Hand-over after the visit to the district-heating utility

Their pipe shops weld by hand and want the work turned under the torch. They need a powered pipe rotator: a low stand with rollers that carries a pipe or round vessel and turns it at welding speed. They buy by framework tender, about 300 stands a year. Price counts as much as service life, so this is a middle-priced product.

**Work**
- 25 to 800 mm across. The 800 mm vessels weigh up to 1000 kg, all of which may rest on this stand. Smaller work is lighter in proportion; a 25 mm pipe puts at most 10 kg on it.
- Vessels of 600 mm and over, up to 500 kg, may have a branch that puts their centre of mass 40 mm off the axis. They must stay where they stop.
- Surface speed 80 to 1600 mm/min, both ways.
- Some pipe is stainless or coated and must not be marked. Welding current must not pass through the stand.

**Duty and place**
- Indoors, with grinding dust and spatter. Four hours' turning a day, 220 days a year, for ten years.
- Stands on a bench or floor and can be bolted down. At most 700 mm wide, 400 mm deep and 430 mm high, in use.
- At most 70 kg, for their lifting trolley.

**Must connect to**
- Their own control cabinets: 0 to 180 V DC for a 120 W motor, current limited to 1.1 A, through a 7/8 inch three-pole connector with earth. The emergency stop is in the cabinet.
- The cabinet's foot-switch input: a 16 mm round two-pole plug.

**Tender conditions**
- Drawing-in points are to be guarded.
- Worn parts must be changeable in the utility's own workshop.

We are a plate and machining shop. At this volume we can pay for a simple pattern, mould or jig, but not for press tools or dies, and one fitter assembles each stand.

## Design

**From a 25 mm pipe to an 800 mm vessel**

The work lies in the V between two wheels. Small pipe wants them close together; a large vessel wants them apart. I take 250 mm wheels with axles 272 mm apart, which leaves 22 mm between the tyres. A 25 mm pipe then rests with 125 + 12.5 = 137.5 mm between centres against a half-spacing of 136, so it has only 1.5 mm per tyre before it wedges through. At 10 kg each tyre feels about 0.33 kN.

An 800 mm vessel touches each wheel at asin(136/525) = 15° from vertical. A sideways push of 27% of its weight (tan 15°) would lift it off one wheel. One wider spacing for everything would lose the small pipe, so I give the wheels a second pair of holes, 365 mm apart. There the angle is 20° and the push 37%. The wide setting is for work of about 400 mm and over, because work under about 330 mm would come down on the frame.

The work presses hardest on a wheel in the wide setting: 9.81 kN / 2 / cos 20.3° = 5.2 kN.

**One roller turns both wheels**

Both wheels must turn the same way. A chain to each wheel would need sprockets, a tensioner and a new chain length for each setting. Instead, one 140 mm steel roller lies under both wheels and presses on both tyres. All four axle positions lie 194.2 mm from its axis, so it drives either setting. It also saves reduction: driving the wheels directly would need 480 × 250/140 = 857:1 instead of 480:1.

The 500 kg vessel with a branch needs 500 × 9.81 × 0.04 = 196 N m, or 0.65 kN at a 600 mm surface. I add 0.4 kN for rolling, my estimate for the full load. That makes 1.05 kN, or 74 N m at the roller.

The 120 W motor gives 0.64 N m at 1800 rpm. A 12:1 gearhead and a 40:1 worm, at 0.35 efficiency overall, make that about 105 N m at 3.75 rpm. The rim runs at π × 140 × 3.75 = 1650 mm/min, trimmed to 1600 at the cabinet. The slow worm is less than half efficient, so the load cannot drive it back, and I fit no brake.

**Squeezing the tyres by a measured amount**

The roller sinks 0.8 mm into each tyre, which I estimate at 2.5 kN per nip. At a friction of 0.5 each nip passes 1.25 kN, and about 1.0 kN at the least squeeze. The work couples the wheels, so both nips share the 1.05 kN.

A spring could hold the force as tyres wear, but the drive has to be let down anyway to move the wheels. Two M12 screw jacks do both jobs. The fitter raises the roller to first touch, then lifts it until a dial gauge reads 1.25 mm (2.6 mm in the wide setting). Stop nuts above keep the setting when the lower nuts are run down.

**Three points under the drive**

The nips push the roller down with 2 × 2.5 × 0.714 = 3.6 kN. A fixed front bearing in line with the reducer's two would bend the shaft with every frame error. So the front end is clamped in the ball of an M14 rod end and turns with it, and the reducer stands on a pedestal on the two jacks, through spherical washers. The ball takes 3.6 × 125/193 = 2.3 kN and each jack 0.63 kN.

At the current limit, 130 N m, the nips also push the roller sideways with 1.3 kN, of which the ball takes 0.86 kN. Together that is 2.5 kN at the ball. The stub's neck is 13.4 mm across and 9.5 mm from the ball's middle: 23.4 N m / 235 mm³ = 100 MPa of rotating bending. The notch roughly doubles that. Ten years make 4 × 220 × 10 × 60 × 3.75 = 2 million turns, so I need an endurance limit, and 42CrMo4 gives about 275 MPa. Under the roller the 25 mm shaft sees up to 2.47 kN × 68 mm / 1530 mm³ = 110 MPa, beside a keyway.

The reducer takes 0.47 kN of the side force, 64 mm above the middle of the pedestal's plate. With the torque that makes (130 + 30)/0.16 = 1.0 kN on each jack, up on one side. That exceeds the 0.63 kN pressing down, so the stop nuts are needed to hold the pedestal.

**Wheels that come out on a pin**

Each wheel is a ribbed grey-iron core with an 11 mm polyurethane tyre, 93 Shore A, bonded on. The tyre spares the pipe's surface and insulates it. Steel wheels would do neither. Turned from solid, a core would waste about three quarters of a 19 kg steel slug; 600 a year pay for a sand-casting pattern.

Two sealed 6306 bearings sit on a sleeve that stays in the wheel, held by retaining rings, so nothing falls off when the 25 mm pin is drawn. In the wide setting the work presses on a wheel with 5.2 kN and the roller, at right angles to it, with 2.5 kN. At the current limit each also drags with 0.9 kN, so the axle carries √(6.1² + 3.4²) = 7.0 kN. That is 3.5 kN per bearing. Work that creeps adds an end thrust of 2.6 kN at the tread, and so 2.6 × 125/41 = 7.9 kN on one bearing: 11.4 kN against 16 kN static. The slimmer 6006 would see 3.5 + 2.6 × 125/47 = 10.4 kN against 8.3 kN. With the end thrust's 2.6 × 125/80 = 4.1 kN at each plate, and the whole load at mid-span, the C45 pin sees (3.5 + 4.1) kN × 40 mm / 1525 mm³ = 199 MPa, of about 305 at yield.

The wheel can move 0.95 mm each way. Its 50 mm tyre then stays on the 52 mm flat of the roller.

**A frame that sets itself up**

Two 10 mm S235 uprights stand 70 mm apart on an 8 mm base. Tabs in slots place them for welding, and a tie bar holds the gap at the top. A cast frame would need a large pattern; laser-cut plate needs none. Work that creeps can push each wheel lengthways with 2.6 kN, 239 mm above the deck. Shared by the two plates, that bends each across its 294 mm of foot with 621 N m / 4900 mm³ = 127 MPa. The pin holes are reamed through both plates in one pass after welding, so the pins slide by hand. Rubber plugs close the four holes not in use; open, they would let a finger through to the spokes, which turn 14 mm behind the plate. The plugs change places with the pins. Two 10 mm runners, 50 mm wide, lie under the uprights' ends and leave room for the jacks' jam nuts.

Roller and shaft are turned, and the shaft's seats are ground. Motor, reducer, bearings, rod end, socket box and foot switch are bought.

**One lead at the back**

The three-core motor lead runs in 10 mm steel conduit, clipped along the rear of the deck, to a sealed box with the 7/8 inch socket. A loop lets the drive go down on its jacks. The earth pin is 2 mm longer than the others, so it makes first. An earth stud is welded to bare steel. No lead but the foot switch's own lies in front.

**Assembly and service**

The frame is welded, reamed and painted, and its spare holes are plugged. Reducer, motor, shaft and roller are joined on the bench and slide in from behind, where the rear arch clears the roller by 3 mm. The rod end goes on in front, the wheels are lowered in and pinned, and the wiring follows. The squeeze is set last. To change a wheel, the jacks are let down and the R-clip and pin pulled.

**Check against the brief**

The model doesn't yet have the covers and guards that I ask for below.

- 1000 kg: met in both settings for the pins, at 199 of 305 MPa, and for the bearings, at 11.4 of 16 kN, even when the work pushes lengthways. The uprights' welds, on their outer faces only, have to be worked out for that push and tested. Tyre life under 5.2 kN, and on hot pipe, is to be tested.
- 25 to 800 mm: met by geometry with new tyres. Worn by 1.5 mm, they let a 25 mm pipe through, so a wear limit has to be worked out. A heavy 25 mm bar would wedge through, so the manual limits 25 mm work to 10 kg. To be tested.
- 40 mm off axis at 500 kg: met on paper, 74 of 105 N m. Rolling force, grip and holding at rest are to be tested.
- 1600 mm/min: met both ways, at 1650; the cabinet swaps the poles. 80 mm/min means a motor at 87 rpm, regulated only from armature voltage: to be tested.
- No current through the stand: met by 11 mm of polyurethane, with the return clamp on the work. No marking, and no current over metal dust: to be tested with grinding dust on the tyres.
- Ten years: not shown. The preload of the ball's nut has to be added at the shaft's neck, and the notch and torque at its keyway under the roller. The ball slides 2 million × π × 25.4 mm = 160 km in the rod end's liner, whose wear has to be worked out. All three are to be tested, and so are tyres and brushes, which wear. The rod end's stem needs the change named below.
- Size: met, 615 × 360 × 382 mm over both settings; to be checked again with the guards on.
- Mass: met, about 60 kg. That leaves about 10 kg for the covers and guards, to be weighed with them.
- Bolting down: met, four 10 mm holes.
- Dust and spatter: sealed bearings and socket box; to be tested. The rod end and foot switch are open to dust and need seals.
- Cabinet and foot switch: met, with 0.9 of 1.1 A, a 7/8 inch three-pole socket with earth and a 16 mm two-pole plug.
- Guarding: missed. The spare holes are plugged, but the nips are open, and so are the spokes where the wheels stand out past the uprights: a rib can press a finger against the plate's edge. The drive stops when the pedal is released and the surface moves at 27 mm/s, but neither keeps fingers out. Before release the stand needs flat covers over the spokes, sunk into the wheels' rims, fixed covers over the roller's nips in both settings, and adjustable guards, which neither conduct nor mark, where work and tyres meet. A cover close under a wheel in the narrow setting would stand in the tyre's way in the wide one, so it has to be worked out how the covers move over with the wheels, and how the guards follow work from 25 to 800 mm. A risk assessment must judge the gaps that are left, and moving a wheel will take longer.
- Repair in their workshop: met for bearings, drive and whole wheels. A worn tyre is bonded, so its core comes back to us.
- Making: met, with a casting pattern and a tyre mould but no press tools; one fitter's assembly is to be tried.
- Price: not costed.

Other trade-offs remain. Setting the squeeze takes a dial gauge and care, and must be repeated as tyres wear. A wheel caught alone slips on the roller. The 0.86 kN side force bends the rod end's stem with 0.86 × 44 = 38 N m, about 250 MPa at the thread root if the tyres give no support. The force changes sides with the direction of turning, and a thread endures only about 50 MPa of alternating stress. Before release the ball needs a stouter stem or a side stay, and the post's weld has to be worked out for the same force. I want both tested at the current limit, with as many reversals as ten years bring.

design.py (build123d, millimetres) builds the pieces and their assembly, and ends with product, the parts list, where each made piece names the folder of its shop programs. Its other words: bodies: what moves as one, the first standing still; joins: how the copies of a body hold; joints: a tree, each at 0 in the pose drawn; stops: copies that meet at the end of a range; couples: gears, screws, belts and cables; springs: their two ends; cables: drawn only; order: each copy with the way it comes from, and how far; show: about six seconds of the product at work; beside: lies by the product; bends: pressed aside as the other moves; in_place: wound, tied or threaded where it sits; carries: the load of its use; yearly: how many are made in a year; spec: the ratings, loads, sizes and flows of such a product; drives: what moves each axis; tools: tool points with their payload; unit: two parts of one bought reducer or screw. Part 1 of 3:

FILE: design.py
"""Welding rotator for 1000 kg: one steel roller drives two tyred wheels by friction."""
import math

from build123d import *


# Base
BASE_W, BASE_T, BASE_FRONT = 500, 8, -110
BASE_D = 360
RUNNER_W, RUNNER_T, ANCHOR_D = 50, 10, 10  # the runners pass under the uprights' ends to the rear edge
CORNER_R = 2
DECK, BASE_Y, RUNNER_X = RUNNER_T + BASE_T, BASE_FRONT + BASE_D / 2, (BASE_W - RUNNER_W) / 2
ANCHOR_PITCH = BASE_D - RUNNER_W
ANCHORS = [(i * RUNNER_X, BASE_Y + j * ANCHOR_PITCH / 2) for i in (-1, 1) for j in (-1, 1)]

# Uprights; heights are above the deck
UPRIGHT_W, SHOULDER_H, PEAK_H, SADDLE_H = 440, 233, 264, 227
PEAK_INNER, PEAK_OUTER = 126, 182
UPRIGHT_T, UPRIGHT_GAP = 10, 70
UPRIGHT_FACE = UPRIGHT_GAP / 2 + UPRIGHT_T
ARCH_W, ARCH_H = 146, 163
RIB_T, RIB_W = 6, 25
LABEL_W, LABEL_H, LABEL_T, LABEL_LEVEL = 100, 60, 0.5, 194
TAB_X, TAB_W, TAB_H, TAB_PLAY = 150, 40, 6, 0.25  # two tabs set each upright in slots of the base
BAR_D, BAR_SPIGOT_D, BAR_SPIGOT_L = 20, 14, 6  # the tie bar holds the gap at the top; it ends behind the rating plate
WELD_LEG, POST_WELD_LEG = 5, 4

# Axes. The gap of 22 between the tyres keeps the smallest pipe from wedging through.
ROLLER_H, ROLLER_D, WHEEL_D, AXLE_X = 100, 140, 250, 136
SQUEEZE = 0.8  # of each tyre by the roller, for about 2.5 kN; the jacks set it between 0.7 and 0.9 by a measured lift
WIDE_ANGLE = 20
ORBIT = (ROLLER_D + WHEEL_D) / 2 - SQUEEZE
AXLE_RISE = math.sqrt(ORBIT ** 2 - AXLE_X ** 2)
ROLLER_Z = DECK + ROLLER_H
AXLE_Z = ROLLER_Z + AXLE_RISE
WIDE_X, WIDE_RISE = (ORBIT * f(math.radians(WIDE_ANGLE)) for f in (math.cos, math.sin))
PIN_HOLES = [(side * x, ROLLER_H + rise) for x, rise in ((AXLE_X, AXLE_RISE), (WIDE_X, WIDE_RISE)) for side in (-1, 1)]
REAR_ARCH_H = ROLLER_H + ARCH_W / 2  # lets the roller in from behind
LEAD_IN = 0.5
PAYLOAD, PIPE_D = 1000, 800  # kg, and the largest work

# Wheels
WHEEL_W, TYRE_EDGE_R = 50, 3
TYRE_GRADE = "cast polyurethane, 93 Shore A"
RIM_D, RIM_T, HUB_D, HUB_L = 228, 6, 90, 60
SPOKES, SPOKE_T, SPOKE_DROP, SPOKE_EDGE_R = 5, 6, 4, 2
CAST_DRAFT, CAST_R = 2, 3
WEB_T, HUB_BORE = 7, 64
WHEEL_TURNS = (9, 42)
WHEEL_BEARING = (30, 72, 19)  # 6306-2RS C3, 16 kN static: bore, outside, width
BEARING_SEAT = WHEEL_BEARING[1] - 0.025  # the middle of 72 N7, as the load goes round the outer ring
SEAT_GAP = HUB_L - 2 * WHEEL_BEARING[2]
# One sleeve runs through both bearings, with a retaining ring outboard of each inner ring, so nothing falls off while the pin is out.
SIDE_PLAY, RING_PLAY, BELLY_PLAY = 1.5, 0.2, 0.5
SLEEVE_D, SLEEVE_L = WHEEL_BEARING[0] - 0.02, UPRIGHT_GAP - SIDE_PLAY
BELLY_D, BELLY_L = 38, SEAT_GAP - 2 * BELLY_PLAY
SLEEVE_GROOVE_D, SLEEVE_GROOVE_W, SLEEVE_RING_T = 28.6, 1.6, 1.5  # DIN 471 30 x 1.5
SLEEVE_RING = (34, 0.8, 5.4)  # outside, its shift, eyes
SLEEVE_RING_AT = HUB_L / 2 + RING_PLAY
SLEEVE_GROOVE_END = SLEEVE_RING_AT + SLEEVE_RING_T

# Axle pins: with the roller let down they slide by hand, pushed by the nose and drawn by the head
PIN_HOLE, PIN_HEAD_D, PIN_HEAD_L = 25, 30, 6
PIN_D = PIN_HOLE - 0.05
NOSE_L, NOSE_ANGLE = 8, 20  # finds the sleeve and the rear hole from 3 off centre
NOSE_DROP = NOSE_L * math.tan(math.radians(NOSE_ANGLE))
COTTER_WIRE, COTTER_HOLE, COTTER_SINK, COTTER_PLAY, COTTER_LAND = 4, 4.5, 5.5, 0.7, 6  # R-clip, a spring cotter to DIN 11024
COTTER_TIP, COTTER_LOOP, COTTER_WAVE, COTTER_ANGLE, COTTER_R, COTTER_GRIP = 20, (46, 20), 13, 30, 8, 0.2
BACKING = (25, 35, 2)  # DIN 988 support washer: bore, outside, thickness; on a frame over size, a thinner one goes under the R-clip
COTTER_AT = 2 * UPRIGHT_FACE + BACKING[2] + COTTER_PLAY + COTTER_WIRE / 2
PIN_L = COTTER_AT + COTTER_LAND + NOSE_L
CENTRE_D, CENTRE_ANGLE = 5, 60  # centre hole in the rear ends
HOLE_PLUG_HEAD = (30, 2)  # of the plugs in the pin holes not in use: outside, thickness

# Drive roller; its tread is turned smooth, so that it doesn't file the tyres
ROLLER_CHAMFER, ROLLER_HUB_D = 1.5, 48
RECESS_D, RECESS_DEPTH, RECESS_R = 125, 22, 4
ROLLER_W, ROLLER_BOSS_L, SET_SCREW_Y = 55, 22, 40
SET_SCREW = (8, 8)  # on the key, with thread locker
ROLLER_BACK = ROLLER_W / 2 + ROLLER_BOSS_L

# Front support. The shaft through the eye keeps the stem from turning, and the whole drive swings about the ball.
# With the eye off the shaft, half a turn of the stem lifts it by 1, which keeps the shaft level within half a degree.
SUPPORT_Y, STUB_THREAD, STUB_PITCH = -68, 14, 2
EYE_D, EYE_W, EYE_EDGE_R, EYE_REACH, EYE_THREAD_L = 35, 13.5, 2, 60, 36  # ISO 12240-4 series K, size 14
NECK_ANGLE, NECK_DROP = 34, 22  # the head runs out into the stem
RACE_D, RACE_SINK = 29, 0.5  # the ball's race lies below the head's faces
BALL_D, BALL_W = 25.4, 19
POST_D, POST_H = 20, 51
POST_SPIGOT_D, POST_SPIGOT_L, POST_TAP_DEPTH, POST_DRILL_DEPTH = 12, 4, 24, 32
FOOT_W, FOOT_D, FOOT_T, FOOT_Y = 68, 60, 5, -76
FOOT_SCREW, FOOT_SCREW_X, FOOT_SCREW_Y = (6, 14), 25, -93
FOOT_HOLES = [(side * FOOT_SCREW_X, FOOT_SCREW_Y) for side in (-1, 1)]

# Screws, nuts and washers, by thread
SOCKET_HEADS = {4: (7, 3), 5: (8.5, 4), 6: (10, 5), 8: (13, 6)}  # ISO 4762: head, key
NUTS = {5: (8, 4.7), 6: (10, 5.2), 12: (18, 10.8), 14: (21, 12.8)}  # ISO 4032: across flats, height
LOCK_NUTS = {12: (16.9, 14.4)}  # ISO 7040: collar, whole height
WASHERS = {5: (5.3, 10, 1), 14: (15, 28, 2.5)}  # ISO 7089: bore, outside, thickness
LOCK_WASHERS = {5: (5.3, 10, 0.6), 6: (6.1, 11.8, 1.6), 8: (8.4, 15, 0.8)}  # DIN 6798 A; for M6, DIN 127; pressed flat
WASHER_TEETH, WASHER_SLIT, ROD_CHAMFER = 12, 0.6, 0.6
CLEARANCE = {4: 4.5, 5: 5.5, 6: 6.6, 8: 9}  # ISO 273 medium
FLOAT_HOLE = {6: 7, 12: 14.5}  # ISO 273 coarse: foot and pedestal move until the roller lies on both tyres alike
PITCH = {4: 0.7, 5: 0.8, 6: 1, 8: 1.25, 12: 1.75}

# Worm reducer, size 050, 40:1; teeth are drawn at their pitch circles
DRIVE_Y, WORM_RATIO, WORM_RISE = 125, 40, 50
CASE_L, CASE_W, CASE_BELOW, CASE_ABOVE, CASE_PLATE_T = 120, 86, 60, 84, 7
CASE_BARREL_D, CASE_BARREL_W, CASE_BOSS_D, WORM_BARREL_D = 104, 72, 84, 64
CASE_FIN_T, CASE_FIN_PITCH, CASE_FINS, CASE_LUG_D, CASE_LUG_H = 3, 10, 5, 15, 18
CASE_FEET = (80, 70)
WHEEL_ROOM_D, WHEEL_ROOM_W, WORM_ROOM_D = 86, 40, 40
COVER_SCREW, COVER_SCREWS, COVER_PCD = (5, 12), 4, 95
HOLLOW_L, HOLLOW_SHOULDER_D = 92, 46
WORM_D, WORM_L, WORM_NECK_D, WORM_WHEEL_D, WORM_WHEEL_W = 24, 44, 20, 82, 22
OUTPUT_BEARING, INPUT_BEARING, TAIL_BEARING = (40, 68, 15), (30, 55, 13), (20, 47, 14)  # 6008, 6006, 6204
OUTPUT_SEAL, INPUT_SEAL = (40, 62, 8), (30, 55, 7)  # DIN 3760
INPUT_RING, TAIL_RING = (49, 58, 2), (42, 49.5, 1.75)  # DIN 472, which take the worm's thrust: bore, groove, thickness
SEAL_WALL, LIP_SQUEEZE, SEAL_PRESS = 1.5, 0.5, 0.15
TAIL_X, INPUT_X, INPUT_SEAL_X, WORM_END_X = -52, 45, 62, 76
WORM_COLLAR_L, SHOULDER = 4, 3
INPUT_BORE, INPUT_DEPTH = 14, 30
FLANGE_X, FLANGE_T, FLANGE_STUD, STUD_DEPTH = 80, 8, (6, 28), 11
FLANGE_D, FLANGE_PCD, PILOT_D, PILOT_L = 105, 85, 70, 2.5  # IEC 71 B14, on reducer and gearmotor alike
OIL_PLUG_D, OIL_PLUG_HEAD, OIL_PLUG_L, OIL_PLUG_KEY = 10, (14, 3), 10, 5
MESH_GAP, RUNNING_GAP = 0.2, 0.05

# Drive shaft and keys; places are along y
SHAFT_BORE, SHAFT_D, STUB_D = 25, 24.98, 13.97
COLLAR_D, END_CHAMFER = 32, 1
UNDERCUT_R, UNDERCUT_DEPTH, UNDERCUT_W, UNDERCUT_ANGLE = 0.8, 0.3, 2.5, 15  # DIN 509 E at each shoulder
UNDERCUT_RAMP = UNDERCUT_DEPTH / math.tan(math.radians(UNDERCUT_ANGLE))
RING_T, SHAFT_RING, RING_GAP, RING_HOLE = 1.2, (28.6, 0.65, 4.6), 2, 2  # DIN 471 25 x 1.2
GROOVE_D, GROOVE_W, RING_LAND, END_PLAY = 23.9, 1.3, 4, 0.8  # groove to DIN 471
STUB_RELIEF_D, STUB_RELIEF_W, STUB_CHAMFER = 11, 4, 1.5
KEY_W, KEY_H, KEY_L, KEY_DEPTH, HUB_KEY_DEPTH = 8, 7, 56, 4, 3.3  # DIN 6885 A
KEY_YS = (16, DRIVE_Y)
STUB_SHOULDER = SUPPORT_Y + BALL_W / 2
THREAD_END = SUPPORT_Y - BALL_W / 2
NUT_Y = THREAD_END - WASHERS[STUB_THREAD][2]  # the nut clamps the ball to the shoulder, and goes on with thread locker
SHAFT_TIP = NUT_Y - NUTS[STUB_THREAD][1] - STUB_CHAMFER
COLLAR_BACK = DRIVE_Y - HOLLOW_L / 2
SHAFT_GROOVE = DRIVE_Y + HOLLOW_L / 2 + BACKING[2] + END_PLAY
SHAFT_END = SHAFT_GROOVE + GROOVE_W + RING_LAND

# Gearbox of the motor, two spur stages; teeth are drawn at their pitch circles
GEARBOX_W, GEARBOX_L, GEARBOX_WALL, GEARBOX_R, GEARBOX_TOP, GEARBOX_OFFSET = 90, 60, 12, 8, 70, 32
PINION_D, LAY_GEAR_D, LAY_PINION_D, OUTPUT_GEAR_D = 9.6, 28.8, 15, 60
FIRST_STAGE, SECOND_STAGE = (34, 44), (15, 29)
GEAR_ROOM, PINION_HOLE, GEARBOX_FACE_T = 2, 14, 12
GEAR_BEARING, LAY_BEARING = (15, 32, 9), (6, 19, 6)  # 6002, 626
GEAR_SHOULDER_D, LAY_SHOULDER_D, OUTPUT_STUB_D, OUTPUT_STUB_L = 19, 9, 13.98, 30
INPUT_KEY_W, INPUT_KEY_L, INPUT_KEY_DEPTH, INPUT_HUB_DEPTH, INPUT_KEY_X = 5, 20, 3, 2.3, 63
MOTOR_SCREW, MOTOR_SCREW_PITCH, MOTOR_TAP_DEPTH = (6, 40), 74, 20
FIRST_CENTRES, SECOND_CENTRES = (PINION_D + LAY_GEAR_D) / 2, (LAY_PINION_D + OUTPUT_GEAR_D) / 2
LAY_RISE = (FIRST_CENTRES ** 2 - SECOND_CENTRES ** 2 + GEARBOX_OFFSET ** 2) / (2 * GEARBOX_OFFSET)
LAY_AT = (math.sqrt(FIRST_CENTRES ** 2 - LAY_RISE ** 2), LAY_RISE)
WORM_Z = ROLLER_Z + WORM_RISE
MOTOR_Z = WORM_Z - GEARBOX_OFFSET
GEARBOX_X = FLANGE_X + GEARBOX_FACE_T
MOTOR_X = GEARBOX_X + GEARBOX_L

# Motor, 180 V DC, 120 W; places are along its axis, from its flange
MOTOR_D, MOTOR_L, CAP_L, CAP_EDGE_R, BRUSH_AT = 82, 148, 31, 5, 132
HOLDER_RIM_D, HOLDER_RIM_FROM, HOLDER_TOP = 21, 38, 43
BRUSH_CAP_D, BRUSH_CAP_L, BRUSH_SLOT = 13, 4, (8, 1.4, 1.5)
SCALLOP_D, SCALLOP_DEPTH = 28, 5  # in the end cap's edge, round the head of each tie bolt
YOKE_BORE, SHIELD_T, SPIGOT_L, CAP_FLOOR, CAP_BORE = 74, 10, 3, 9, 72
FRONT_BEARING, REAR_BEARING, FRONT_BEARING_AT = (12, 32, 10), (8, 22, 7), 3  # 6201, 608
MAGNET_BORE, MAGNET_ARC, MAGNET_SPAN = 58, 120, (26, 92)  # ferrite Y30
STACK_D, STACK_SPAN, SLOTS = 57, (30, 88), 12  # insulated laminations of 0.5
TOOTH_W, SLOT_ROOT_D, SLOT_TOP_D, SLOT_MOUTH, WEDGE_T = 4, 28, 53, 2, 0.5  # parallel teeth; the wire goes in by the mouths
BARS = 2 * SLOTS  # of the commutator; a lap winding of one coil a bar, 80 turns of 0.355 wire each
COIL_D, COIL_BORE, COIL_L, COIL_R = 53, 22, 13, 5
ARMATURE_D, COMMUTATOR_D, COMMUTATOR_SPAN, COMMUTATOR_SLIT = 14, 26, (122, 137), (1.6, 0.6)
HOLDER_D, HOLDER_FROM, BRUSH_SIZE, BRUSH_FROM = 12, 15, (8, 6, 15), 12
BRUSH_SPRING, BRUSH_SPRING_FREE = (4.6, 5.4), 22  # bore, outside; free length
TIE_D, TIE_RADIUS, TIE_HEAD, TIE_KEY, TIE_L = 4, 32, (7, 3), 3, 140
ENTRY_AT, ENTRY_D, ENTRY_TOP = 104, 24, 45  # boss for the lead's gland
YOKE_END = MOTOR_L - CAP_L

# The pedestal under the reducer stands on two screw jacks, so the drive rests on three points with the rod end's ball.
# Spherical washers let it follow the shaft's slope, and no moment is forced into the reducer's bearings.
# To set, with the motor off and no work on the wheels: run the lower nuts up alike until both wheels, spun by hand, just drag on
# the roller. The shaft then slopes down from the ball, and the tyres touch at their front edges only. Zero a dial gauge under the
# tread there, 22 in front of its middle, through the front arch. Slide the gauge on the deck to the middle, and lift the roller
# until it reads 1.25 +-0.03 (2.6 in the wide setting), about 3.5 turns of the nuts (6.5); lock with the stop nuts.
# That is 0.8 of squeeze and 0.09 for the play of pin and bearings, with 2.5 kN at each nip and 0.63 kN on each jack.
# Worn tyres are set anew from first touch, never by slip or stall.
# To release, for parking or to move the wheels: run the lower nuts down by 7 in the narrow setting, or by 12 in the wide one;
# the stop nuts keep the setting
PEDESTAL_W, PEDESTAL_D, PEDESTAL_T, PEDESTAL_R, REDUCER_SCREW = 210, 100, 8, 4, (8, 25)
# Each jack is a stud bolt, threaded from end to end, screwed through the base and jammed by a thin nut under it
JACK_X, JACK_BOLT, JACK_SLIDE = 80, (12, 90), 5
JAM_NUT, JACK_FLOOR_GAP = (18, 6), 3  # ISO 4035 M12: across flats, height; the bolt ends so far above the floor
DOME, DOME_R, DISH, SWIVEL_H = (13, 24, 4.6), 17, (14.2, 36, 6), 8  # DIN 6319 C and G: bore, outside, height
DOME_CENTRE = SWIVEL_H - DOME[2] + math.sqrt(DOME_R ** 2 - (DOME[0] / 2) ** 2)
PEDESTAL_Z = ROLLER_Z - CASE_BELOW - PEDESTAL_T

# Socket box, and the motor lead in its liquid-tight conduit of jacketed flexible steel
BOX_X, LEAD_Y, BOX_L, BOX_W, BOX_H, BOX_T, BOX_R, BOX_AXIS_H = -160, 200, 90, 60, 40, 3, 5, 22
BOX_SPAN, BOX_SCREW_Y = 90, 38
# The earth stud is welded to the bare deck and capped while the frame is painted; its flange stands up through the box's floor
EARTH_Y, EARTH_STUD, EARTH_FLANGE, EARTH_HOLE, LUG_TURNS = 15, (5, 16), (13, 4), 15, (205, -25)
FLOOR_SEAL, FLOOR_GROOVE = (18, 2), (2.7, 1.5)  # O-ring round that hole: bore, cord; its groove: width, depth
LID_T, LID_SCREW, LID_SCREWS, LID_SEAL_T, LID_SEAL_GAP = 4, (4, 16), (80, 50), 1.5, 1.2
SMALL_SCREW = (5, 10)
LEAD_D, CORE_D, CLIP_XS, CLIP_W, CLIP_T, CLIP_REACH = 10, 1.8, (0, 150), 12, 1, 12
GLAND_THREAD, GLAND_PITCH, GLAND_THREAD_L, GLAND_AF, GLAND_HEX_L = 16, 1.5, 8, 19, 3.5
SHEATH_L = 6  # the lead keeps its sheath so far past each gland
GLAND_NECK, GLAND_CAP_D, GLAND_L, GLAND_DOME = (15.2, 2), 21.2, 25, 4
SOCKET_THREAD, SOCKET_PITCH, SOCKET_BACK_L, SOCKET_AF, SOCKET_HEX_L = 20, 1.5, 10, 24, 4
SOCKET_NOSE, SOCKET_BORE, SOCKET_KEY, SOCKET_WELL = (22.2, 16), 16, 2, (3.5, 5)  # 7/8-16 UN circular connector
SOCKET_PIN_D, SOCKET_PIN_RADIUS, SOCKET_PIN_L, EARTH_LEAD = 2.4, 4.5, 19, 2
GLAND_NUT, SOCKET_NUT, PANEL_PLAY = (19, 3), (24, 3.5), 0.2
LUG_D, LUG_T, LUG_NECK, LUG_BARREL, LUG_AXIS_H = 9.5, 0.8, 6.5, (4, 7), 2.1
LUG_TIER = LOCK_WASHERS[EARTH_STUD[0]][2] + LUG_T + WASHERS[EARTH_STUD[0]][2] + NUTS[EARTH_STUD[0]][1]

# Foot switch; places are from its pivot, the toe toward -x
PEDAL_AT, PEDAL_TURN = (-43, -205), 26
PEDAL_TOE, PEDAL_HEEL, PEDAL_W, PEDAL_R, PIVOT_H = 62, 24, 50, 1.5, 12
TREADLE_UNDER, TREADLE_TILT, SKIRT_TOE, SKIRT_HEEL = 7, 2, 0, -6
TREAD_L, TREAD_W, TREAD_T, TREAD_MARGIN, TREAD_RIBS, TREAD_RIB = 54, 44, 1, 3, 19, (1.6, 0.8)
PEDAL_FOOT_D, PEDAL_FOOT_H, PEDAL_FOOT_INSET = 11, 3, 6.5
PIVOT_D, PIVOT_HEAD, PIVOT_END, PIVOT_TEETH, PIVOT_SLIT = 4, (8, 0.8), 2.5, 6, (1, 0.5)
PEDAL_LEAD_D, PEDAL_LEAD_H = 4.5, 11
PEDAL_WALL, PEDAL_PLAY = 2, 1
SPRING_X, SPRING_D, SPRING_WIRE, SPRING_FREE, SPRING_POST = -48, 9, 0.9, 22, (6.5, 3)
SWITCH_X, SWITCH_SIZE, SWITCH_TAG, SWITCH_TAG_PITCH = -27, (20, 6.4, 9.5), (2.5, 4, 0.6), 8
LEVER_W, LEVER_T, LEVER_PRELOAD = 3.6, 0.3, 0.3
PIVOT_BOSS, LEAD_NOTCH = (7, 0.8), (6.5, 9)
PEDAL_FLOOR = PEDAL_FOOT_H + PEDAL_WALL
TREADLE_SLOPE = math.tan(math.radians(TREADLE_TILT))

# Its coiled lead and GX16 plug
COIL_AT, COIL_SIZE, COIL_TURNS = (52, -188), (44, 35), 4
PLUG_AT, PLUG_TURN = (44, -214), -25
PLUG_CLAMP, PLUG_BODY, PLUG_RING, PLUG_NOSE = (11, 7), (14, 15), (18, 6), (12, 8)
PLUG_EAR, PLUG_SCREW_D, PLUG_FLUTES, PLUG_HOLE_D, PLUG_HOLE_PITCH = (15, 5, 5), 3.6, 24, 2.5, 6
PLUG_SCREW_H, PLUG_RECESS, PLUG_LOCK_AT = 4.5, (2.2, 0.5, 0.8), 12

BASE_THREADS = [
    *((FOOT_SCREW[0], x, y) for x, y in FOOT_HOLES),
    *((JACK_BOLT[0], side * JACK_X, DRIVE_Y) for side in (-1, 1)),
    *((SMALL_SCREW[0], BOX_X, LEAD_Y + side * BOX_SCREW_Y) for side in (-1, 1)),
    *((SMALL_SCREW[0], x, LEAD_Y + CLIP_REACH) for x in CLIP_XS),
]

UP = (Align.CENTER, Align.CENTER, Align.MIN)
DOWN = (Align.CENTER, Align.CENTER, Align.MAX)


# Sketches and features that several pieces share

def half_section(*corners):
    """Half the section of a round piece, as (radius, z) corners."""
    with BuildSketch(Plane.XZ) as section:
        with BuildLine():
            Polyline(*corners, close=True)
        make_face()
    return section.sketch


def stepped(start, *steps):
    """Half the section of a shaft or bore that begins at z = start, as (diameter, end z) steps."""
    corners, z = [(0, start)], start
    for diameter, end in steps:
        corners += [(diameter / 2, z), (diameter / 2, end)]
        z = end
    return half_section(*corners, (0, z))


def circles(part, diameter):
    return part.edges().filter_by(GeomType.CIRCLE).filter_by(lambda edge: abs(2 * edge.radius - diameter) < 0.001)


def centre_depth():
    return CENTRE_D / 2 / math.tan(math.radians(CENTRE_ANGLE / 2))


def bush(bore, outside, length, edge=0):
    with BuildPart() as ring:
        Cylinder(outside / 2, length, align=UP)
        Hole(bore / 2)
        if edge:
            chamfer(ring.edges().filter_by(GeomType.CIRCLE), edge)
    return ring.part


# Welded frame

def make_base_plate():
    with BuildPart() as plate:
        with BuildSketch():
            with Locations((0, BASE_Y)):
                RectangleRounded(BASE_W, BASE_D, CORNER_R)
            with GridLocations(2 * TAB_X, UPRIGHT_GAP + UPRIGHT_T, 2, 2):
                Rectangle(TAB_W + TAB_PLAY, UPRIGHT_T + TAB_PLAY, mode=Mode.SUBTRACT)
        extrude(amount=BASE_T)
        with Locations(*ANCHORS):
            Hole(ANCHOR_D / 2)
        for thread, x, y in BASE_THREADS:
            with Locations((x, y)):
                Hole(thread / 2)
    return plate.part


def make_runner():
    with BuildPart() as runner:
        with BuildSketch():
            RectangleRounded(RUNNER_W, BASE_D, CORNER_R)
        extrude(amount=RUNNER_T)
        with GridLocations(0, ANCHOR_PITCH, 1, 2):
            Hole(ANCHOR_D / 2)
    return runner.part


def upright_outline(arch_height):
    with BuildSketch() as outline:
        with BuildLine():
            Polyline((-PEAK_INNER, PEAK_H), (-PEAK_OUTER, PEAK_H), (-UPRIGHT_W / 2, SHOULDER_H), (-UPRIGHT_W / 2, 0),
                     (UPRIGHT_W / 2, 0), (UPRIGHT_W / 2, SHOULDER_H), (PEAK_OUTER, PEAK_H), (PEAK_INNER, PEAK_H))
            ThreePointArc((PEAK_INNER, PEAK_H), (0, SADDLE_H), (-PEAK_INNER, PEAK_H))
        make_face()
        fillet(outline.vertices().group_by(Axis.Y)[-1], CORNER_R)
        SlotOverall(2 * arch_height, ARCH_W, rotation=90, mode=Mode.SUBTRACT)
        with GridLocations(2 * TAB_X, 0, 2, 1):
            Rectangle(TAB_W, 2 * TAB_H)
        fillet(outline.vertices().group_by(Axis.Y)[0], CORNER_R)
        with Locations((0, LABEL_LEVEL)):
            Circle((BAR_SPIGOT_D + TAB_PLAY) / 2, mode=Mode.SUBTRACT)
    return outline.sketch


def upright(arch_height):
    """Both stand with this top face to the front, so the lead-ins meet the pin."""
    with BuildPart() as plate:
        extrude(upright_outline(arch_height), UPRIGHT_T, dir=(0, 0, 1))
        with Locations(*PIN_HOLES):
            Hole(PIN_HOLE / 2)
        chamfer(circles(plate, PIN_HOLE).group_by(Axis.Z)[-1], LEAD_IN)
    return plate.part


def make_front_upright():
    return upright(ARCH_H)


def make_rear_upright():
    return upright(REAR_ARCH_H)


def make_end_rib():
    with BuildPart() as rib:
        with BuildSketch():
            Rectangle(RIB_T, RIB_W)
        extrude(amount=SHOULDER_H)
    return rib.part


def make_tie_bar():
    end = UPRIGHT_GAP / 2 + BAR_SPIGOT_L
    with BuildPart() as bar:
        revolve(stepped(-end, (BAR_SPIGOT_D, -UPRIGHT_GAP / 2), (BAR_D, UPRIGHT_GAP / 2), (BAR_SPIGOT_D, end)), Axis.Z)
        ends = circles(bar, BAR_SPIGOT_D).sort_by(Axis.Z)
        chamfer([ends[0], ends[-1]], LEAD_IN)
    return bar.part


def foot_weld(side):
    """The bead along an upright's outer face, from the arch to the rib and round the rib's foot."""
    rib_x, crown = (UPRIGHT_W - RIB_T) / 2, WELD_LEG - LEAD_IN
    with BuildPart() as bead:
        for x, width, reach in (((ARCH_W / 2 + rib_x) / 2, rib_x - ARCH_W / 2, 0), (rib_x, RIB_T + 2 * WELD_LEG, RIB_W)):
            with BuildPart():
                with Locations((side * x, 0, 0)):
                    Box(width, 2 * (reach + WELD_LEG), WELD_LEG, align=UP)
                fillet(edges().filter_by(lambda edge: edge.center().Z > LEAD_IN), crown)
        split(bisect_by=Plane.XZ)
        with Locations((side * rib_x, 0, 0)):
            Box(RIB_T, 2 * RIB_W, WELD_LEG, align=UP, mode=Mode.SUBTRACT)
    return bead.part


def make_left_weld():
    return foot_weld(-1)


def make_right_weld():
    return foot_weld(1)


def make_rating_plate():
    with BuildPart() as plate:
        with BuildSketch():
            RectangleRounded(LABEL_W, LABEL_H, CORNER_R / 2)
        extrude(amount=LABEL_T)
    return plate.part


# Wheels

def spoke_sections(radius):
    """The drafted, round-topped sections of one face's ribs, at that radius."""
    height = WHEEL_W / 2 - SPOKE_DROP
    with BuildSketch(Plane.YZ.offset(radius)) as section:
        Trapezoid(SPOKE_T + 2 * height * math.tan(math.radians(CAST_DRAFT)), height, 90 - CAST_DRAFT, align=(Align.CENTER, Align.MIN))
        fillet(section.vertices().group_by(Axis.Y)[-1], SPOKE_EDGE_R)
    return Sketch([(place * section.sketch).face() for place in PolarLocations(0, SPOKES, 180 / SPOKES)])


def wheel_casting(stock=0):
    """The core before boring; stock is the allowance for turning on the rim and the hub's faces."""
    slope, web = math.tan(math.radians(CAST_DRAFT)), WEB_T / 2
    rim, hub, inner = WHEEL_W / 2 + stock, HUB_L / 2 + stock, RIM_D / 2 - RIM_T
    parting = RIM_D / 2 + stock + (rim * slope if stock else 0)
    section = half_section((0, 0), (parting, 0), (RIM_D / 2 + stock, rim), (inner + stock * slope, rim),
                           (inner - (WHEEL_W / 2 - web) * slope, web), (HUB_D / 2 + (HUB_L / 2 - web) * slope, web),
                           (HUB_D / 2 - stock * slope, hub), (0, hub))
    root = HUB_D / 2 - CAST_R
    spokes = spoke_sections(root)
    with BuildPart() as casting:
        revolve(section, Axis.Z)
        extrude(spokes, inner + RIM_T / 2 - root)
        floor = casting.edges().filter_by_position(Axis.Z, web - 0.01, web + 0.01)
        rib_ends = casting.edges(Select.NEW).filter_by_position(Axis.Z, web + 0.01, rim).filter_by(lambda edge: edge.length < rim)
        fillet(floor + rib_ends, CAST_R)
        mirror(about=Plane.XY)
    return casting.part


def make_wheel_core():
    casting = wheel_casting()
    with BuildPart() as core:
        add(casting)
        revolve(stepped(-HUB_L / 2, (BEARING_SEAT, -SEAT_GAP / 2), (HUB_BORE, SEAT_GAP / 2), (BEARING_SEAT, HUB_L / 2)),
                Axis.Z, mode=Mode.SUBTRACT)
        mouths = circles(core, BEARING_SEAT).group_by(Axis.Z)
        chamfer(mouths[0] + mouths[-1], LEAD_IN)
    return core.part


def make_tyre():
    with BuildPart() as tyre:
        Cylinder(WHEEL_D / 2, WHEEL_W)
        fillet(circles(tyre, WHEEL_D), TYRE_EDGE_R)
        Hole(RIM_D / 2)
    return tyre.part


def make_bearing_sleeve():
    with BuildPart() as sleeve:
        revolve(stepped(-SLEEVE_L / 2, (SLEEVE_D, -BELLY_L / 2), (BELLY_D, BELLY_L / 2), (SLEEVE_D, SLEEVE_L / 2)), Axis.Z)
        Hole(PIN_HOLE / 2)
        ends = sleeve.edges().filter_by(GeomType.CIRCLE).group_by(Axis.Z)
        chamfer(ends[0] + ends[-1] + circles(sleeve, BELLY_D), LEAD_IN)
        with BuildSketch(Plane.XZ):
            with Locations(*((SLEEVE_D / 2, side * (SLEEVE_GROOVE_END - SLEEVE_GROOVE_W / 2)) for side in (-1, 1))):
                Rectangle(SLEEVE_D - SLEEVE_GROOVE_D, SLEEVE_GROOVE_W)
        revolve(axis=Axis.Z, mode=Mode.SUBTRACT)
    return sleeve.part


def make_axle_pin():
    with BuildPart() as pin:
        revolve(stepped(-PIN_HEAD_L, (PIN_HEAD_D, 0), (PIN_D, PIN_L - NOSE_L)), Axis.Z)
        with Locations((0, 0, PIN_L)):
            Cone(PIN_D / 2, PIN_D / 2 - NOSE_DROP, NOSE_L, align=DOWN)
        chamfer(circles(pin, PIN_HEAD_D).sort_by(Axis.Z)[0], LEAD_IN)
        with Locations((0, 0, PIN_L)):
            Cone(0, CENTRE_D / 2, centre_depth(), align=DOWN, mode=Mode.SUBTRACT)
        with Locations(*(Plane((side * PIN_D / 2, 0, COTTER_AT), z_dir=(side, 0, 0)) for side in (-1, 1))):
            CounterSinkHole(COTTER_HOLE / 2, COTTER_SINK / 2, PIN_D / 2, 90)
    return pin.part


def make_r_clip():
    """The straight leg lies along x in the pin's hole; the waved one is sprung over the pin's side."""
    (loop_x, loop_y), angle = COTTER_LOOP, math.radians(COTTER_ANGLE)
    crest = ((PIN_D + COTTER_WIRE) / 2 - COTTER_GRIP) / math.cos(angle)
    trough = crest - COTTER_WAVE * math.tan(angle)
    with BuildPart() as cotter:
        with BuildLine() as path:
            FilletPolyline((-COTTER_TIP, 0), (loop_x, 0), COTTER_LOOP, (COTTER_WAVE + (loop_y - trough) / math.tan(angle), loop_y),
                           (COTTER_WAVE, trough), (0, crest), (-COTTER_WAVE, trough), (-2 * COTTER_WAVE, crest), radius=COTTER_R)
        with BuildSketch(Plane.YZ.offset(-COTTER_TIP)):
            Circle(COTTER_WIRE / 2)
        sweep(path=path.wire())
    return cotter.part


def make_hole_plug():
    """It ends flush with the upright's inner face, clear of the wheel."""
    with BuildPart() as plug:
        revolve(stepped(-UPRIGHT_T, (PIN_HOLE, 0), HOLE_PLUG_HEAD), Axis.Z)
        chamfer(circles(plug, PIN_HOLE).sort_by(Axis.Z)[0], LEAD_IN)
    return plug.part


# Roller, shaft and front support; roller and shaft have z toward the rear and their keyways on +x

def make_drive_roller():
    front = -ROLLER_W / 2
    with BuildPart() as roller:
        revolve(stepped(front, (ROLLER_D, ROLLER_W / 2), (ROLLER_HUB_D, ROLLER_BACK)), Axis.Z)
        chamfer(circles(roller, ROLLER_D), ROLLER_CHAMFER)
        with BuildSketch(Plane.XY.offset(front)):
            Circle(RECESS_D / 2)
            Circle(ROLLER_HUB_D / 2, mode=Mode.SUBTRACT)
        extrude(amount=RECESS_DEPTH, mode=Mode.SUBTRACT)
        fillet(roller.edges().filter_by(GeomType.CIRCLE).filter_by_position(Axis.Z, front + RECESS_DEPTH - 1, front + RECESS_DEPTH + 1), RECESS_R)
        Hole(SHAFT_BORE / 2)
        hub_edges = circles(roller, ROLLER_HUB_D).sort_by(Axis.Z)
        chamfer([hub_edges[0], hub_edges[-1], *circles(roller, SHAFT_BORE)], LEAD_IN)
        with BuildSketch(Plane.XY.offset(front)):
            Rectangle(SHAFT_BORE / 2 + HUB_KEY_DEPTH, KEY_W, align=(Align.MIN, Align.CENTER))
        extrude(amount=ROLLER_W + ROLLER_BOSS_L, mode=Mode.SUBTRACT)
        with BuildSketch(Plane.YZ):
            with Locations((0, SET_SCREW_Y)):
                Circle(SET_SCREW[0] / 2)
        extrude(amount=ROLLER_HUB_D, mode=Mode.SUBTRACT)
    return roller.part


def undercut(seat, shoulder, side):
    """Corners of the neck at a shoulder, toward +z; side is the way from the shoulder along the seat."""
    neck = seat / 2 - UNDERCUT_DEPTH
    return [(neck, shoulder), (neck, shoulder + side * (UNDERCUT_W - UNDERCUT_RAMP)), (seat / 2, shoulder + side * UNDERCUT_W)][::side]


def make_drive_shaft():
    def run(diameter, start, end):
        return [(diameter / 2, start), (diameter / 2, end)]

    necks = ((STUB_D, STUB_SHOULDER, -1), (SHAFT_D, ROLLER_BACK, -1), (SHAFT_D, COLLAR_BACK, 1))
    relief_end, groove_end = THREAD_END + STUB_RELIEF_W, SHAFT_GROOVE + GROOVE_W
    with BuildPart() as shaft:
        revolve(half_section((0, SHAFT_TIP), *run(STUB_THREAD, SHAFT_TIP, THREAD_END), *run(STUB_RELIEF_D, THREAD_END, relief_end),
                             (STUB_D / 2, relief_end), *undercut(*necks[0]), (SHAFT_D / 2, STUB_SHOULDER), *undercut(*necks[1]),
                             *run(COLLAR_D, ROLLER_BACK, COLLAR_BACK), *undercut(*necks[2]), (SHAFT_D / 2, SHAFT_GROOVE),
                             *run(GROOVE_D, SHAFT_GROOVE, groove_end), *run(SHAFT_D, groove_end, SHAFT_END), (0, SHAFT_END)), Axis.Z)
        fillet([circles(shaft, seat - 2 * UNDERCUT_DEPTH).sort_by_distance((0, 0, shoulder))[0] for seat, shoulder, _ in necks], UNDERCUT_R)
        chamfer(circles(shaft, STUB_THREAD).sort_by(Axis.Z)[0], STUB_CHAMFER)
        seats = circles(shaft, SHAFT_D).sort_by(Axis.Z)
        chamfer([seats[0], seats[-1]], END_CHAMFER)
        chamfer(circles(shaft, COLLAR_D), LEAD_IN)
        with Locations((0, 0, SHAFT_END)):
            Cone(0, CENTRE_D / 2, centre_depth(), align=DOWN, mode=Mode.SUBTRACT)
        with BuildSketch(Plane.YZ.offset(SHAFT_BORE / 2 - KEY_DEPTH)):
            with Locations(*((0, y) for y in KEY_YS)):
                SlotOverall(KEY_L, KEY_W, rotation=90)
        extrude(amount=KEY_H, mode=Mode.SUBTRACT)
    return shaft.part


def make_post():
    with BuildPart() as post:
        revolve(stepped(-POST_SPIGOT_L, (POST_SPIGOT_D, 0), (POST_D, POST_H)), Axis.Z)
        drill = (STUB_THREAD - STUB_PITCH) / 2
        floor = POST_H - POST_DRILL_DEPTH
        revolve(half_section((0, POST_H), (STUB_THREAD / 2, POST_H), (STUB_THREAD / 2, POST_H - POST_TAP_DEPTH),
                             (drill, POST_H - POST_TAP_DEPTH), (drill, floor), (0, floor - drill / math.tan(math.radians(59)))),
                Axis.Z, mode=Mode.SUBTRACT)
        chamfer([circles(post, POST_D).sort_by(Axis.Z)[-1], circles(post, POST_SPIGOT_D).sort_by(Axis.Z)[0]], LEAD_IN)
    return post.part


def make_post_foot():
    with BuildPart() as foot:
        with BuildSketch():
            with Locations((0, FOOT_Y - SUPPORT_Y)):
                RectangleRounded(FOOT_W, FOOT_D, CORNER_R)
        extrude(amount=FOOT_T)
        Hole((POST_SPIGOT_D + PANEL_PLAY) / 2)
        with Locations(*((x, y - SUPPORT_Y) for x, y in FOOT_HOLES)):
            Hole(FLOAT_HOLE[FOOT_SCREW[0]] / 2)
    return foot.part


def make_post_weld():
    with BuildPart() as bead:
        Cylinder(POST_D / 2 + POST_WELD_LEG, POST_WELD_LEG, align=UP)
        fillet(bead.edges().sort_by(Axis.Z)[-1], POST_WELD_LEG - LEAD_IN)
        Hole(POST_D / 2)
    return bead.part


def make_rod_end():
    angle = math.radians(NECK_ANGLE)
    x, drop = EYE_D / 2 * math.cos(angle), EYE_D / 2 * math.sin(angle)
    neck = x - (NECK_DROP - drop) * math.tan(angle)
    with BuildPart() as eye:
        with BuildSketch(Plane.XZ):
            with BuildLine():
                ThreePointArc((x, -drop), (0, EYE_D / 2), (-x, -drop))
                Polyline((-x, -drop), (-neck, -NECK_DROP), (neck, -NECK_DROP), (x, -drop))
            make_face()
        extrude(amount=EYE_W / 2, both=True)
        fillet(eye.edges().filter_by(Axis.Y, reverse=True), EYE_EDGE_R)
        with Locations(*(Plane((0, side * EYE_W / 2, 0), z_dir=(0, side, 0)) for side in (-1, 1))):
            Hole(RACE_D / 2, RACE_SINK)
        revolve(stepped(-EYE_REACH, (STUB_THREAD, -EYE_D / 2)), Axis.Z)
        chamfer(eye.edges().sort_by(Axis.Z)[0], END_CHAMFER)
        Sphere(BALL_D / 2 + RUNNING_GAP, mode=Mode.SUBTRACT)
    return eye.part


def make_rod_end_ball():
    with BuildPart() as ball:
        Sphere(BALL_D / 2)
        Box(BALL_D + 1, BALL_D + 1, BALL_W, mode=Mode.INTERSECT)
        Hole(STUB_THREAD / 2)
        chamfer(circles(ball, STUB_THREAD), LEAD_IN)
    return ball.part


# Pedestal and jacks

def make_pedestal():
    """Its slots open to the front, so that the drive slides in onto the jacks."""
    with BuildPart() as pedestal:
        with BuildSketch() as outline:
            RectangleRounded(PEDESTAL_W, PEDESTAL_D, PEDESTAL_R)
            with Locations(*((side * JACK_X, JACK_SLIDE - PEDESTAL_D / 2) for side in (-1, 1))):
                SlotCenterToCenter(PEDESTAL_D, FLOAT_HOLE[JACK_BOLT[0]], rotation=90, mode=Mode.SUBTRACT)
            mouths = outline.vertices().group_by(Axis.Y)[0].filter_by(lambda corner: abs(abs(corner.X) - JACK_X) < JACK_BOLT[0])
            fillet(mouths, PEDESTAL_R)
        extrude(amount=PEDESTAL_T)
        with GridLocations(*CASE_FEET, 2, 2):
            Hole(CLEARANCE[REDUCER_SCREW[0]] / 2)
    return pedestal.part


def make_conical_seat():
    """It lies on z = 0; its cone is drawn as the sphere that swivels in it"""
    bore, outside, height = DISH
    with BuildPart() as seat:
        Cylinder(outside / 2, height, align=UP)
        Hole(bore / 2)
        with Locations((0, 0, DOME_CENTRE)):
            Sphere(DOME_R, mode=Mode.SUBTRACT)
    return seat.part


def make_spherical_washer():
    with BuildPart() as washer:
        Cylinder(DOME[1] / 2, SWIVEL_H, align=UP)
        Hole(DOME[0] / 2)
        with Locations((0, 0, DOME_CENTRE)):
            Sphere(DOME_R, mode=Mode.INTERSECT)
    return washer.part


# Standard parts

def race_diameter(bore, outside):
    return bore + 0.32 * (outside - bore)


def make_inner_ring(bore, outside, width):
    return bush(bore, race_diameter(bore, outside), width)


def make_outer_ring(bore, outside, width):
    """With its balls and seals, which lie 0.3 below the faces."""
    race, seal = race_diameter(bore, outside) / 2 + RUNNING_GAP, race_diameter(outside, bore) / 2
    with BuildPart() as ring:
        revolve(half_section((race, 0.3), (seal, 0.3), (seal, 0), (outside / 2, 0), (outside / 2, width),
                             (seal, width), (seal, width - 0.3), (race, width - 0.3)), Axis.Z)
    return ring.part


def make_lip_seal(bore, outside, width):
    lip, case = bore / 2 - LIP_SQUEEZE, outside / 2 + SEAL_PRESS
    with BuildPart() as seal:
        revolve(half_section((case, 0), (case, width), (lip + SEAL_WALL, width), (lip, SEAL_WALL), (lip + SEAL_WALL, SEAL_WALL),
                             (lip + 2 * SEAL_WALL, width - SEAL_WALL), (case - SEAL_WALL, width - SEAL_WALL), (case - SEAL_WALL, 0)), Axis.Z)
    return seal.part


def headed_screw(thread, length, head_d, head_h, key):
    with BuildPart() as screw:
        revolve(stepped(-length, (thread, 0), (head_d, head_h)), Axis.Z)
        ends = screw.edges().filter_by(GeomType.CIRCLE).sort_by(Axis.Z)
        chamfer([ends[0], ends[-1]], thread / 10)
        with BuildSketch(Plane.XY.offset(head_h)):
            RegularPolygon(key / 2, 6, major_radius=False)
        extrude(amount=-0.55 * head_h, mode=Mode.SUBTRACT)
    return screw.part


def make_socket_screw(thread, length):
    head, key = SOCKET_HEADS[thread]
    return headed_screw(thread, length, head, thread, key)


def make_set_screw():
    thread, length = SET_SCREW
    with BuildPart() as screw:
        Cylinder(thread / 2, length, align=DOWN)
        chamfer(screw.edges().sort_by(Axis.Z)[0], PITCH[thread] / 2)
        with BuildSketch():
            RegularPolygon(thread / 4, 6, major_radius=False)
        extrude(amount=-length / 2, mode=Mode.SUBTRACT)
    return screw.part


def make_nut(thread, across_flats, height):
    flat, corner = across_flats / 2, across_flats / math.sqrt(3)
    bevel = min(corner - flat, height / 4)
    with BuildPart() as nut:
        with BuildSketch():
            RegularPolygon(flat, 6, major_radius=False)
        extrude(amount=height)
        revolve(half_section((thread / 2, 0), (flat - 0.1, 0), (corner + 0.1, bevel), (corner + 0.1, height - bevel),
                             (flat - 0.1, height), (thread / 2, height)), Axis.Z, mode=Mode.INTERSECT)
    return nut.part


def make_lock_nut(thread):
    hexagon, (collar, height) = make_nut(thread, *NUTS[thread]), LOCK_NUTS[thread]
    with BuildPart() as nut:
        Cylinder(collar / 2, height, align=UP)
        fillet(nut.edges().sort_by(Axis.Z)[-1], thread / 10)
        Hole(thread / 2)
        add(hexagon)
    return nut.part


def make_stud(thread, length):
    with BuildPart() as stud:
        Cylinder(thread / 2, length, align=DOWN)
        chamfer(stud.edges().sort_by(Axis.Z)[0], ROD_CHAMFER)
    return stud.part


def make_serrated_washer(bore, outside, thickness):
    with BuildPart() as washer:
        Cylinder(outside / 2, thickness, align=UP)
        Hole(bore / 2)
        with PolarLocations(outside / 2, WASHER_TEETH):
            Box((outside - bore) / 2, WASHER_SLIT, thickness, align=UP, mode=Mode.SUBTRACT)
    return washer.part


def make_spring_washer(bore, outside, thickness):
    with BuildPart() as washer:
        Cylinder(outside / 2, thickness, align=UP)
        Hole(bore / 2)
        Box(WASHER_SLIT, outside, thickness, align=(Align.CENTER, Align.MIN, Align.MIN), mode=Mode.SUBTRACT)
    return washer.part


def make_key(width, height, length):
    with BuildPart() as key:
        with BuildSketch(Plane.YZ):
            SlotOverall(length, width, rotation=90)
        extrude(amount=height)
    return key.part


def make_retaining_ring(groove, thickness, outside, shift, eye):
    with BuildPart() as ring:
        with BuildSketch():
            with Locations((0, -shift)):
                Circle(outside / 2)
            with Locations(*((side * (RING_GAP + eye - 1) / 2, (groove + eye - 1) / 2) for side in (-1, 1))):
                Circle(eye / 2)
                Circle(RING_HOLE / 2, mode=Mode.SUBTRACT)
            Circle(groove / 2, mode=Mode.SUBTRACT)
            Rectangle(RING_GAP, outside, align=(Align.CENTER, Align.MIN), mode=Mode.SUBTRACT)
        extrude(amount=thickness)
    return ring.part


def make_bore_ring(bore, groove, thickness):
    with BuildPart() as ring:
        Cylinder(groove / 2, thickness, align=UP)
        Hole(bore / 2)
        Box(bore / 4, groove, thickness, align=(Align.CENTER, Align.MIN, Align.MIN), mode=Mode.SUBTRACT)
    return ring.part

# Worm reducer: z along the hollow shaft toward the rear, x up, y along the worm toward the motor

def make_reducer_case():
    along_worm = Plane((WORM_RISE, 0, 0), x_dir=(0, 0, 1), z_dir=(0, 1, 0))
    flange = along_worm.offset(FLANGE_X)
    seat, input_end = WHEEL_ROOM_W / 2 + OUTPUT_BEARING[2], INPUT_X + INPUT_BEARING[2]
    with BuildPart() as case:
        Cylinder(CASE_BARREL_D / 2, CASE_BARREL_W)
        Cylinder(CASE_BOSS_D / 2, CASE_W / 2, align=DOWN)
        with BuildSketch(along_worm.offset(-CASE_L / 2)):
            Circle(WORM_BARREL_D / 2)
        extrude(amount=CASE_L / 2 + FLANGE_X)
        with BuildSketch(flange):
            Circle(FLANGE_D / 2)
        extrude(amount=-FLANGE_T)
        # Foot plate with tapped lugs, and cooling fins round the barrels
        with BuildSketch(Plane.YZ.offset(-CASE_BELOW)):
            RectangleRounded(CASE_L, CASE_W, CASE_PLATE_T)
        extrude(amount=CASE_PLATE_T)
        with BuildSketch(Plane.YZ.offset(-CASE_BELOW)):
            with GridLocations(*CASE_FEET, 2, 2):
                Circle(CASE_LUG_D / 2)
        extrude(amount=CASE_LUG_H)
        with Locations(((CASE_ABOVE - CASE_BELOW) / 2, 0, 0)):
            with Locations(*((0, 0, (k - CASE_FINS // 2) * CASE_FIN_PITCH) for k in range(CASE_FINS))):
                Box(CASE_ABOVE + CASE_BELOW, CASE_L, CASE_FIN_T)
        # Oil rooms, with the seats of bearings, seals and cover
        revolve(stepped(-CASE_W / 2, (OUTPUT_SEAL[1], -seat), (OUTPUT_BEARING[1], -WHEEL_ROOM_W / 2), (WHEEL_ROOM_D, CASE_W / 2)),
                Axis.Z, mode=Mode.SUBTRACT)
        # Each of the worm's bearings goes in from its own end, and a ring in a groove stands behind it
        bore = stepped(-CASE_L / 2, (TAIL_BEARING[1], TAIL_X - TAIL_RING[2]), (TAIL_RING[1], TAIL_X),
                       (TAIL_BEARING[1], TAIL_X + TAIL_BEARING[2]), (WORM_ROOM_D, INPUT_X), (INPUT_BEARING[1], input_end),
                       (INPUT_RING[1], input_end + INPUT_RING[2]), (INPUT_SEAL[1], FLANGE_X - PILOT_L - LEAD_IN), (PILOT_D, FLANGE_X))
        revolve(along_worm * bore, Axis(along_worm.origin, along_worm.z_dir), mode=Mode.SUBTRACT)
        # Holes of feet, flange, cover and oil plug
        with BuildSketch(Plane.YZ.offset(-CASE_BELOW)):
            with GridLocations(*CASE_FEET, 2, 2):
                Circle(REDUCER_SCREW[0] / 2)
        extrude(amount=CASE_LUG_H, mode=Mode.SUBTRACT)
        with BuildSketch(flange):
            with PolarLocations(FLANGE_PCD / 2, 4, 45):
                Circle(CLEARANCE[FLANGE_STUD[0]] / 2)
        extrude(amount=-FLANGE_T, mode=Mode.SUBTRACT)
        with BuildSketch(Plane.XY.offset(CASE_BARREL_W / 2)):
            with PolarLocations(COVER_PCD / 2, COVER_SCREWS, 45):
                Circle(COVER_SCREW[0] / 2)
        extrude(amount=-COVER_SCREW[1], mode=Mode.SUBTRACT)
        with BuildSketch(Plane.YZ.offset(WORM_RISE)):
            Circle(OIL_PLUG_HEAD[0] / 2)
        extrude(amount=CASE_ABOVE - WORM_RISE)
        with BuildSketch(Plane.YZ.offset(WORM_RISE)):
            Circle(OIL_PLUG_D / 2)
        extrude(amount=CASE_ABOVE - WORM_RISE, mode=Mode.SUBTRACT)
        with BuildSketch(along_worm):
            Circle(WORM_ROOM_D / 2)
        extrude(amount=OIL_PLUG_HEAD[0], both=True, mode=Mode.SUBTRACT)
    return case.part


def make_reducer_cover():
    seat = WHEEL_ROOM_W / 2 + OUTPUT_BEARING[2]
    with BuildPart() as cover:
        revolve(stepped(WHEEL_ROOM_W / 2, (WHEEL_ROOM_D, CASE_BARREL_W / 2), (CASE_BARREL_D, CASE_BARREL_W / 2 + COVER_SCREW[0]),
                        (CASE_BOSS_D, CASE_W / 2)), Axis.Z)
        revolve(stepped(WHEEL_ROOM_W / 2, (OUTPUT_BEARING[1], seat), (OUTPUT_SEAL[1], CASE_W / 2)), Axis.Z, mode=Mode.SUBTRACT)
        with PolarLocations(COVER_PCD / 2, COVER_SCREWS, 45):
            Hole(CLEARANCE[COVER_SCREW[0]] / 2, CASE_W)
    return cover.part


def make_hollow_shaft():
    with BuildPart() as hub:
        revolve(stepped(-HOLLOW_L / 2, (OUTPUT_BEARING[0], -WHEEL_ROOM_W / 2), (HOLLOW_SHOULDER_D, WHEEL_ROOM_W / 2),
                        (OUTPUT_BEARING[0], HOLLOW_L / 2)), Axis.Z)
        Hole(SHAFT_BORE / 2)
        chamfer(circles(hub, SHAFT_BORE), LEAD_IN)
        Box(SHAFT_BORE / 2 + HUB_KEY_DEPTH, KEY_W, HOLLOW_L, align=(Align.MIN, Align.CENTER, Align.CENTER), mode=Mode.SUBTRACT)
    return hub.part


def make_worm_wheel():
    with BuildPart() as wheel:
        Cylinder(WORM_WHEEL_D / 2, WORM_WHEEL_W)
        Torus(WORM_RISE, WORM_D / 2 + MESH_GAP, mode=Mode.SUBTRACT)
        Hole(HOLLOW_SHOULDER_D / 2)
    return wheel.part


def make_worm():
    tail = TAIL_X + TAIL_BEARING[2]
    with BuildPart() as worm:
        revolve(stepped(TAIL_X, (TAIL_BEARING[0], tail), (TAIL_BEARING[0] + 2 * SHOULDER, tail + WORM_COLLAR_L), (WORM_NECK_D, -WORM_L / 2),
                        (WORM_D, WORM_L / 2), (WORM_NECK_D, INPUT_X - WORM_COLLAR_L), (INPUT_BEARING[0] + 2 * SHOULDER, INPUT_X),
                        (INPUT_BEARING[0], WORM_END_X)), Axis.Z)
        with Locations((0, 0, WORM_END_X)):
            Hole(INPUT_BORE / 2, INPUT_DEPTH)
        chamfer(circles(worm, INPUT_BORE).sort_by(Axis.Z)[-1], LEAD_IN)
        with BuildSketch(Plane.XY.offset(WORM_END_X)):
            Rectangle(INPUT_BORE / 2 + INPUT_HUB_DEPTH, INPUT_KEY_W, align=(Align.MIN, Align.CENTER))
        extrude(amount=-INPUT_DEPTH, mode=Mode.SUBTRACT)
    return worm.part


def make_worm_cap():
    depth = CASE_L / 2 + TAIL_X - TAIL_RING[2]
    with BuildPart() as cap:
        Cylinder(TAIL_BEARING[1] / 2, depth, align=UP)
        with Locations((0, 0, depth)):
            Hole(TAIL_BEARING[1] / 2 - 2 * SEAL_WALL, depth - SEAL_WALL)
    return cap.part


# Gearbox of the motor: z along the motor's axis from behind its round flange, x toward the rear, y up

def gearbox_outline():
    with BuildSketch() as outline:
        with Locations((0, -GEARBOX_W / 2)):
            RectangleRounded(GEARBOX_W, GEARBOX_W / 2 + GEARBOX_TOP, GEARBOX_R, align=(Align.CENTER, Align.MIN))
    return outline.sketch


def make_gearbox_case():
    with BuildPart() as case:
        extrude(gearbox_outline(), GEARBOX_L - GEARBOX_WALL)
        with Locations((0, GEARBOX_OFFSET)):
            Cylinder(FLANGE_D / 2, GEARBOX_FACE_T, align=DOWN)
            Cylinder(PILOT_D / 2 - RUNNING_GAP / 2, GEARBOX_FACE_T + PILOT_L, align=DOWN)
            with PolarLocations(FLANGE_PCD / 2, 4, 45):
                Cylinder(FLANGE_STUD[0] / 2, GEARBOX_FACE_T, align=DOWN, mode=Mode.SUBTRACT)
        chamfer(case.edges().sort_by(Axis.Z)[0], LEAD_IN)
        with BuildSketch(Plane.XY.offset(GEARBOX_WALL)):
            for place, diameter in (((0, 0), PINION_HOLE), (LAY_AT, LAY_GEAR_D), ((0, GEARBOX_OFFSET), OUTPUT_GEAR_D)):
                with Locations(place):
                    Circle(diameter / 2 + GEAR_ROOM)
        extrude(amount=GEARBOX_L, mode=Mode.SUBTRACT)
        with Locations((0, GEARBOX_OFFSET, GEARBOX_WALL)):
            Hole(GEAR_BEARING[1] / 2, GEAR_BEARING[2])
            Hole(GEAR_SHOULDER_D / 2 + GEAR_ROOM)
        with Locations((*LAY_AT, GEARBOX_WALL)):
            Hole(LAY_BEARING[1] / 2, LAY_BEARING[2])
            Hole(LAY_SHOULDER_D / 2 + GEAR_ROOM, LAY_BEARING[2] + 1)
        with Locations((0, 0, GEARBOX_L - GEARBOX_WALL)):
            with GridLocations(MOTOR_SCREW_PITCH, MOTOR_SCREW_PITCH, 2, 2):
                Hole(MOTOR_SCREW[0] / 2, MOTOR_TAP_DEPTH)
    return case.part


def make_gearbox_cover():
    with BuildPart() as cover:
        extrude(gearbox_outline(), GEARBOX_WALL)
        Hole(PINION_HOLE / 2)
        for place, (bore, outside, width) in (((0, GEARBOX_OFFSET), GEAR_BEARING), (LAY_AT, LAY_BEARING)):
            with Locations(place):
                Hole(outside / 2, width)
                Hole(race_diameter(bore, outside) / 2 + 1, width + 1)
        with GridLocations(MOTOR_SCREW_PITCH, MOTOR_SCREW_PITCH, 2, 2):
            Hole(CLEARANCE[MOTOR_SCREW[0]] / 2)
    return cover.part


def make_output_gear():
    rear = GEARBOX_L - GEARBOX_WALL
    with BuildPart() as gear:
        revolve(stepped(-GEARBOX_FACE_T - OUTPUT_STUB_L, (OUTPUT_STUB_D, -GEARBOX_FACE_T), (GEAR_BEARING[0], GEARBOX_WALL),
                        (GEAR_SHOULDER_D, SECOND_STAGE[0]), (OUTPUT_GEAR_D - MESH_GAP, SECOND_STAGE[1]), (GEAR_SHOULDER_D, rear),
                        (GEAR_BEARING[0], rear + GEAR_BEARING[2])), Axis.Z)
        chamfer(gear.edges().sort_by(Axis.Z)[0], LEAD_IN)
        with BuildSketch(Plane.YZ.offset(INPUT_BORE / 2 - INPUT_KEY_DEPTH)):
            with Locations((0, INPUT_KEY_X - GEARBOX_X)):
                SlotOverall(INPUT_KEY_L, INPUT_KEY_W, rotation=90)
        extrude(amount=INPUT_KEY_W, mode=Mode.SUBTRACT)
    return gear.part


def make_layshaft():
    rear = GEARBOX_L - GEARBOX_WALL
    with BuildPart() as shaft:
        revolve(stepped(GEARBOX_WALL - LAY_BEARING[2], (LAY_BEARING[0], GEARBOX_WALL), (LAY_SHOULDER_D, SECOND_STAGE[0] - 1),
                        (LAY_PINION_D - MESH_GAP, FIRST_STAGE[0]), (LAY_GEAR_D - MESH_GAP, FIRST_STAGE[1]), (LAY_SHOULDER_D, rear),
                        (LAY_BEARING[0], rear + LAY_BEARING[2])), Axis.Z)
    return shaft.part
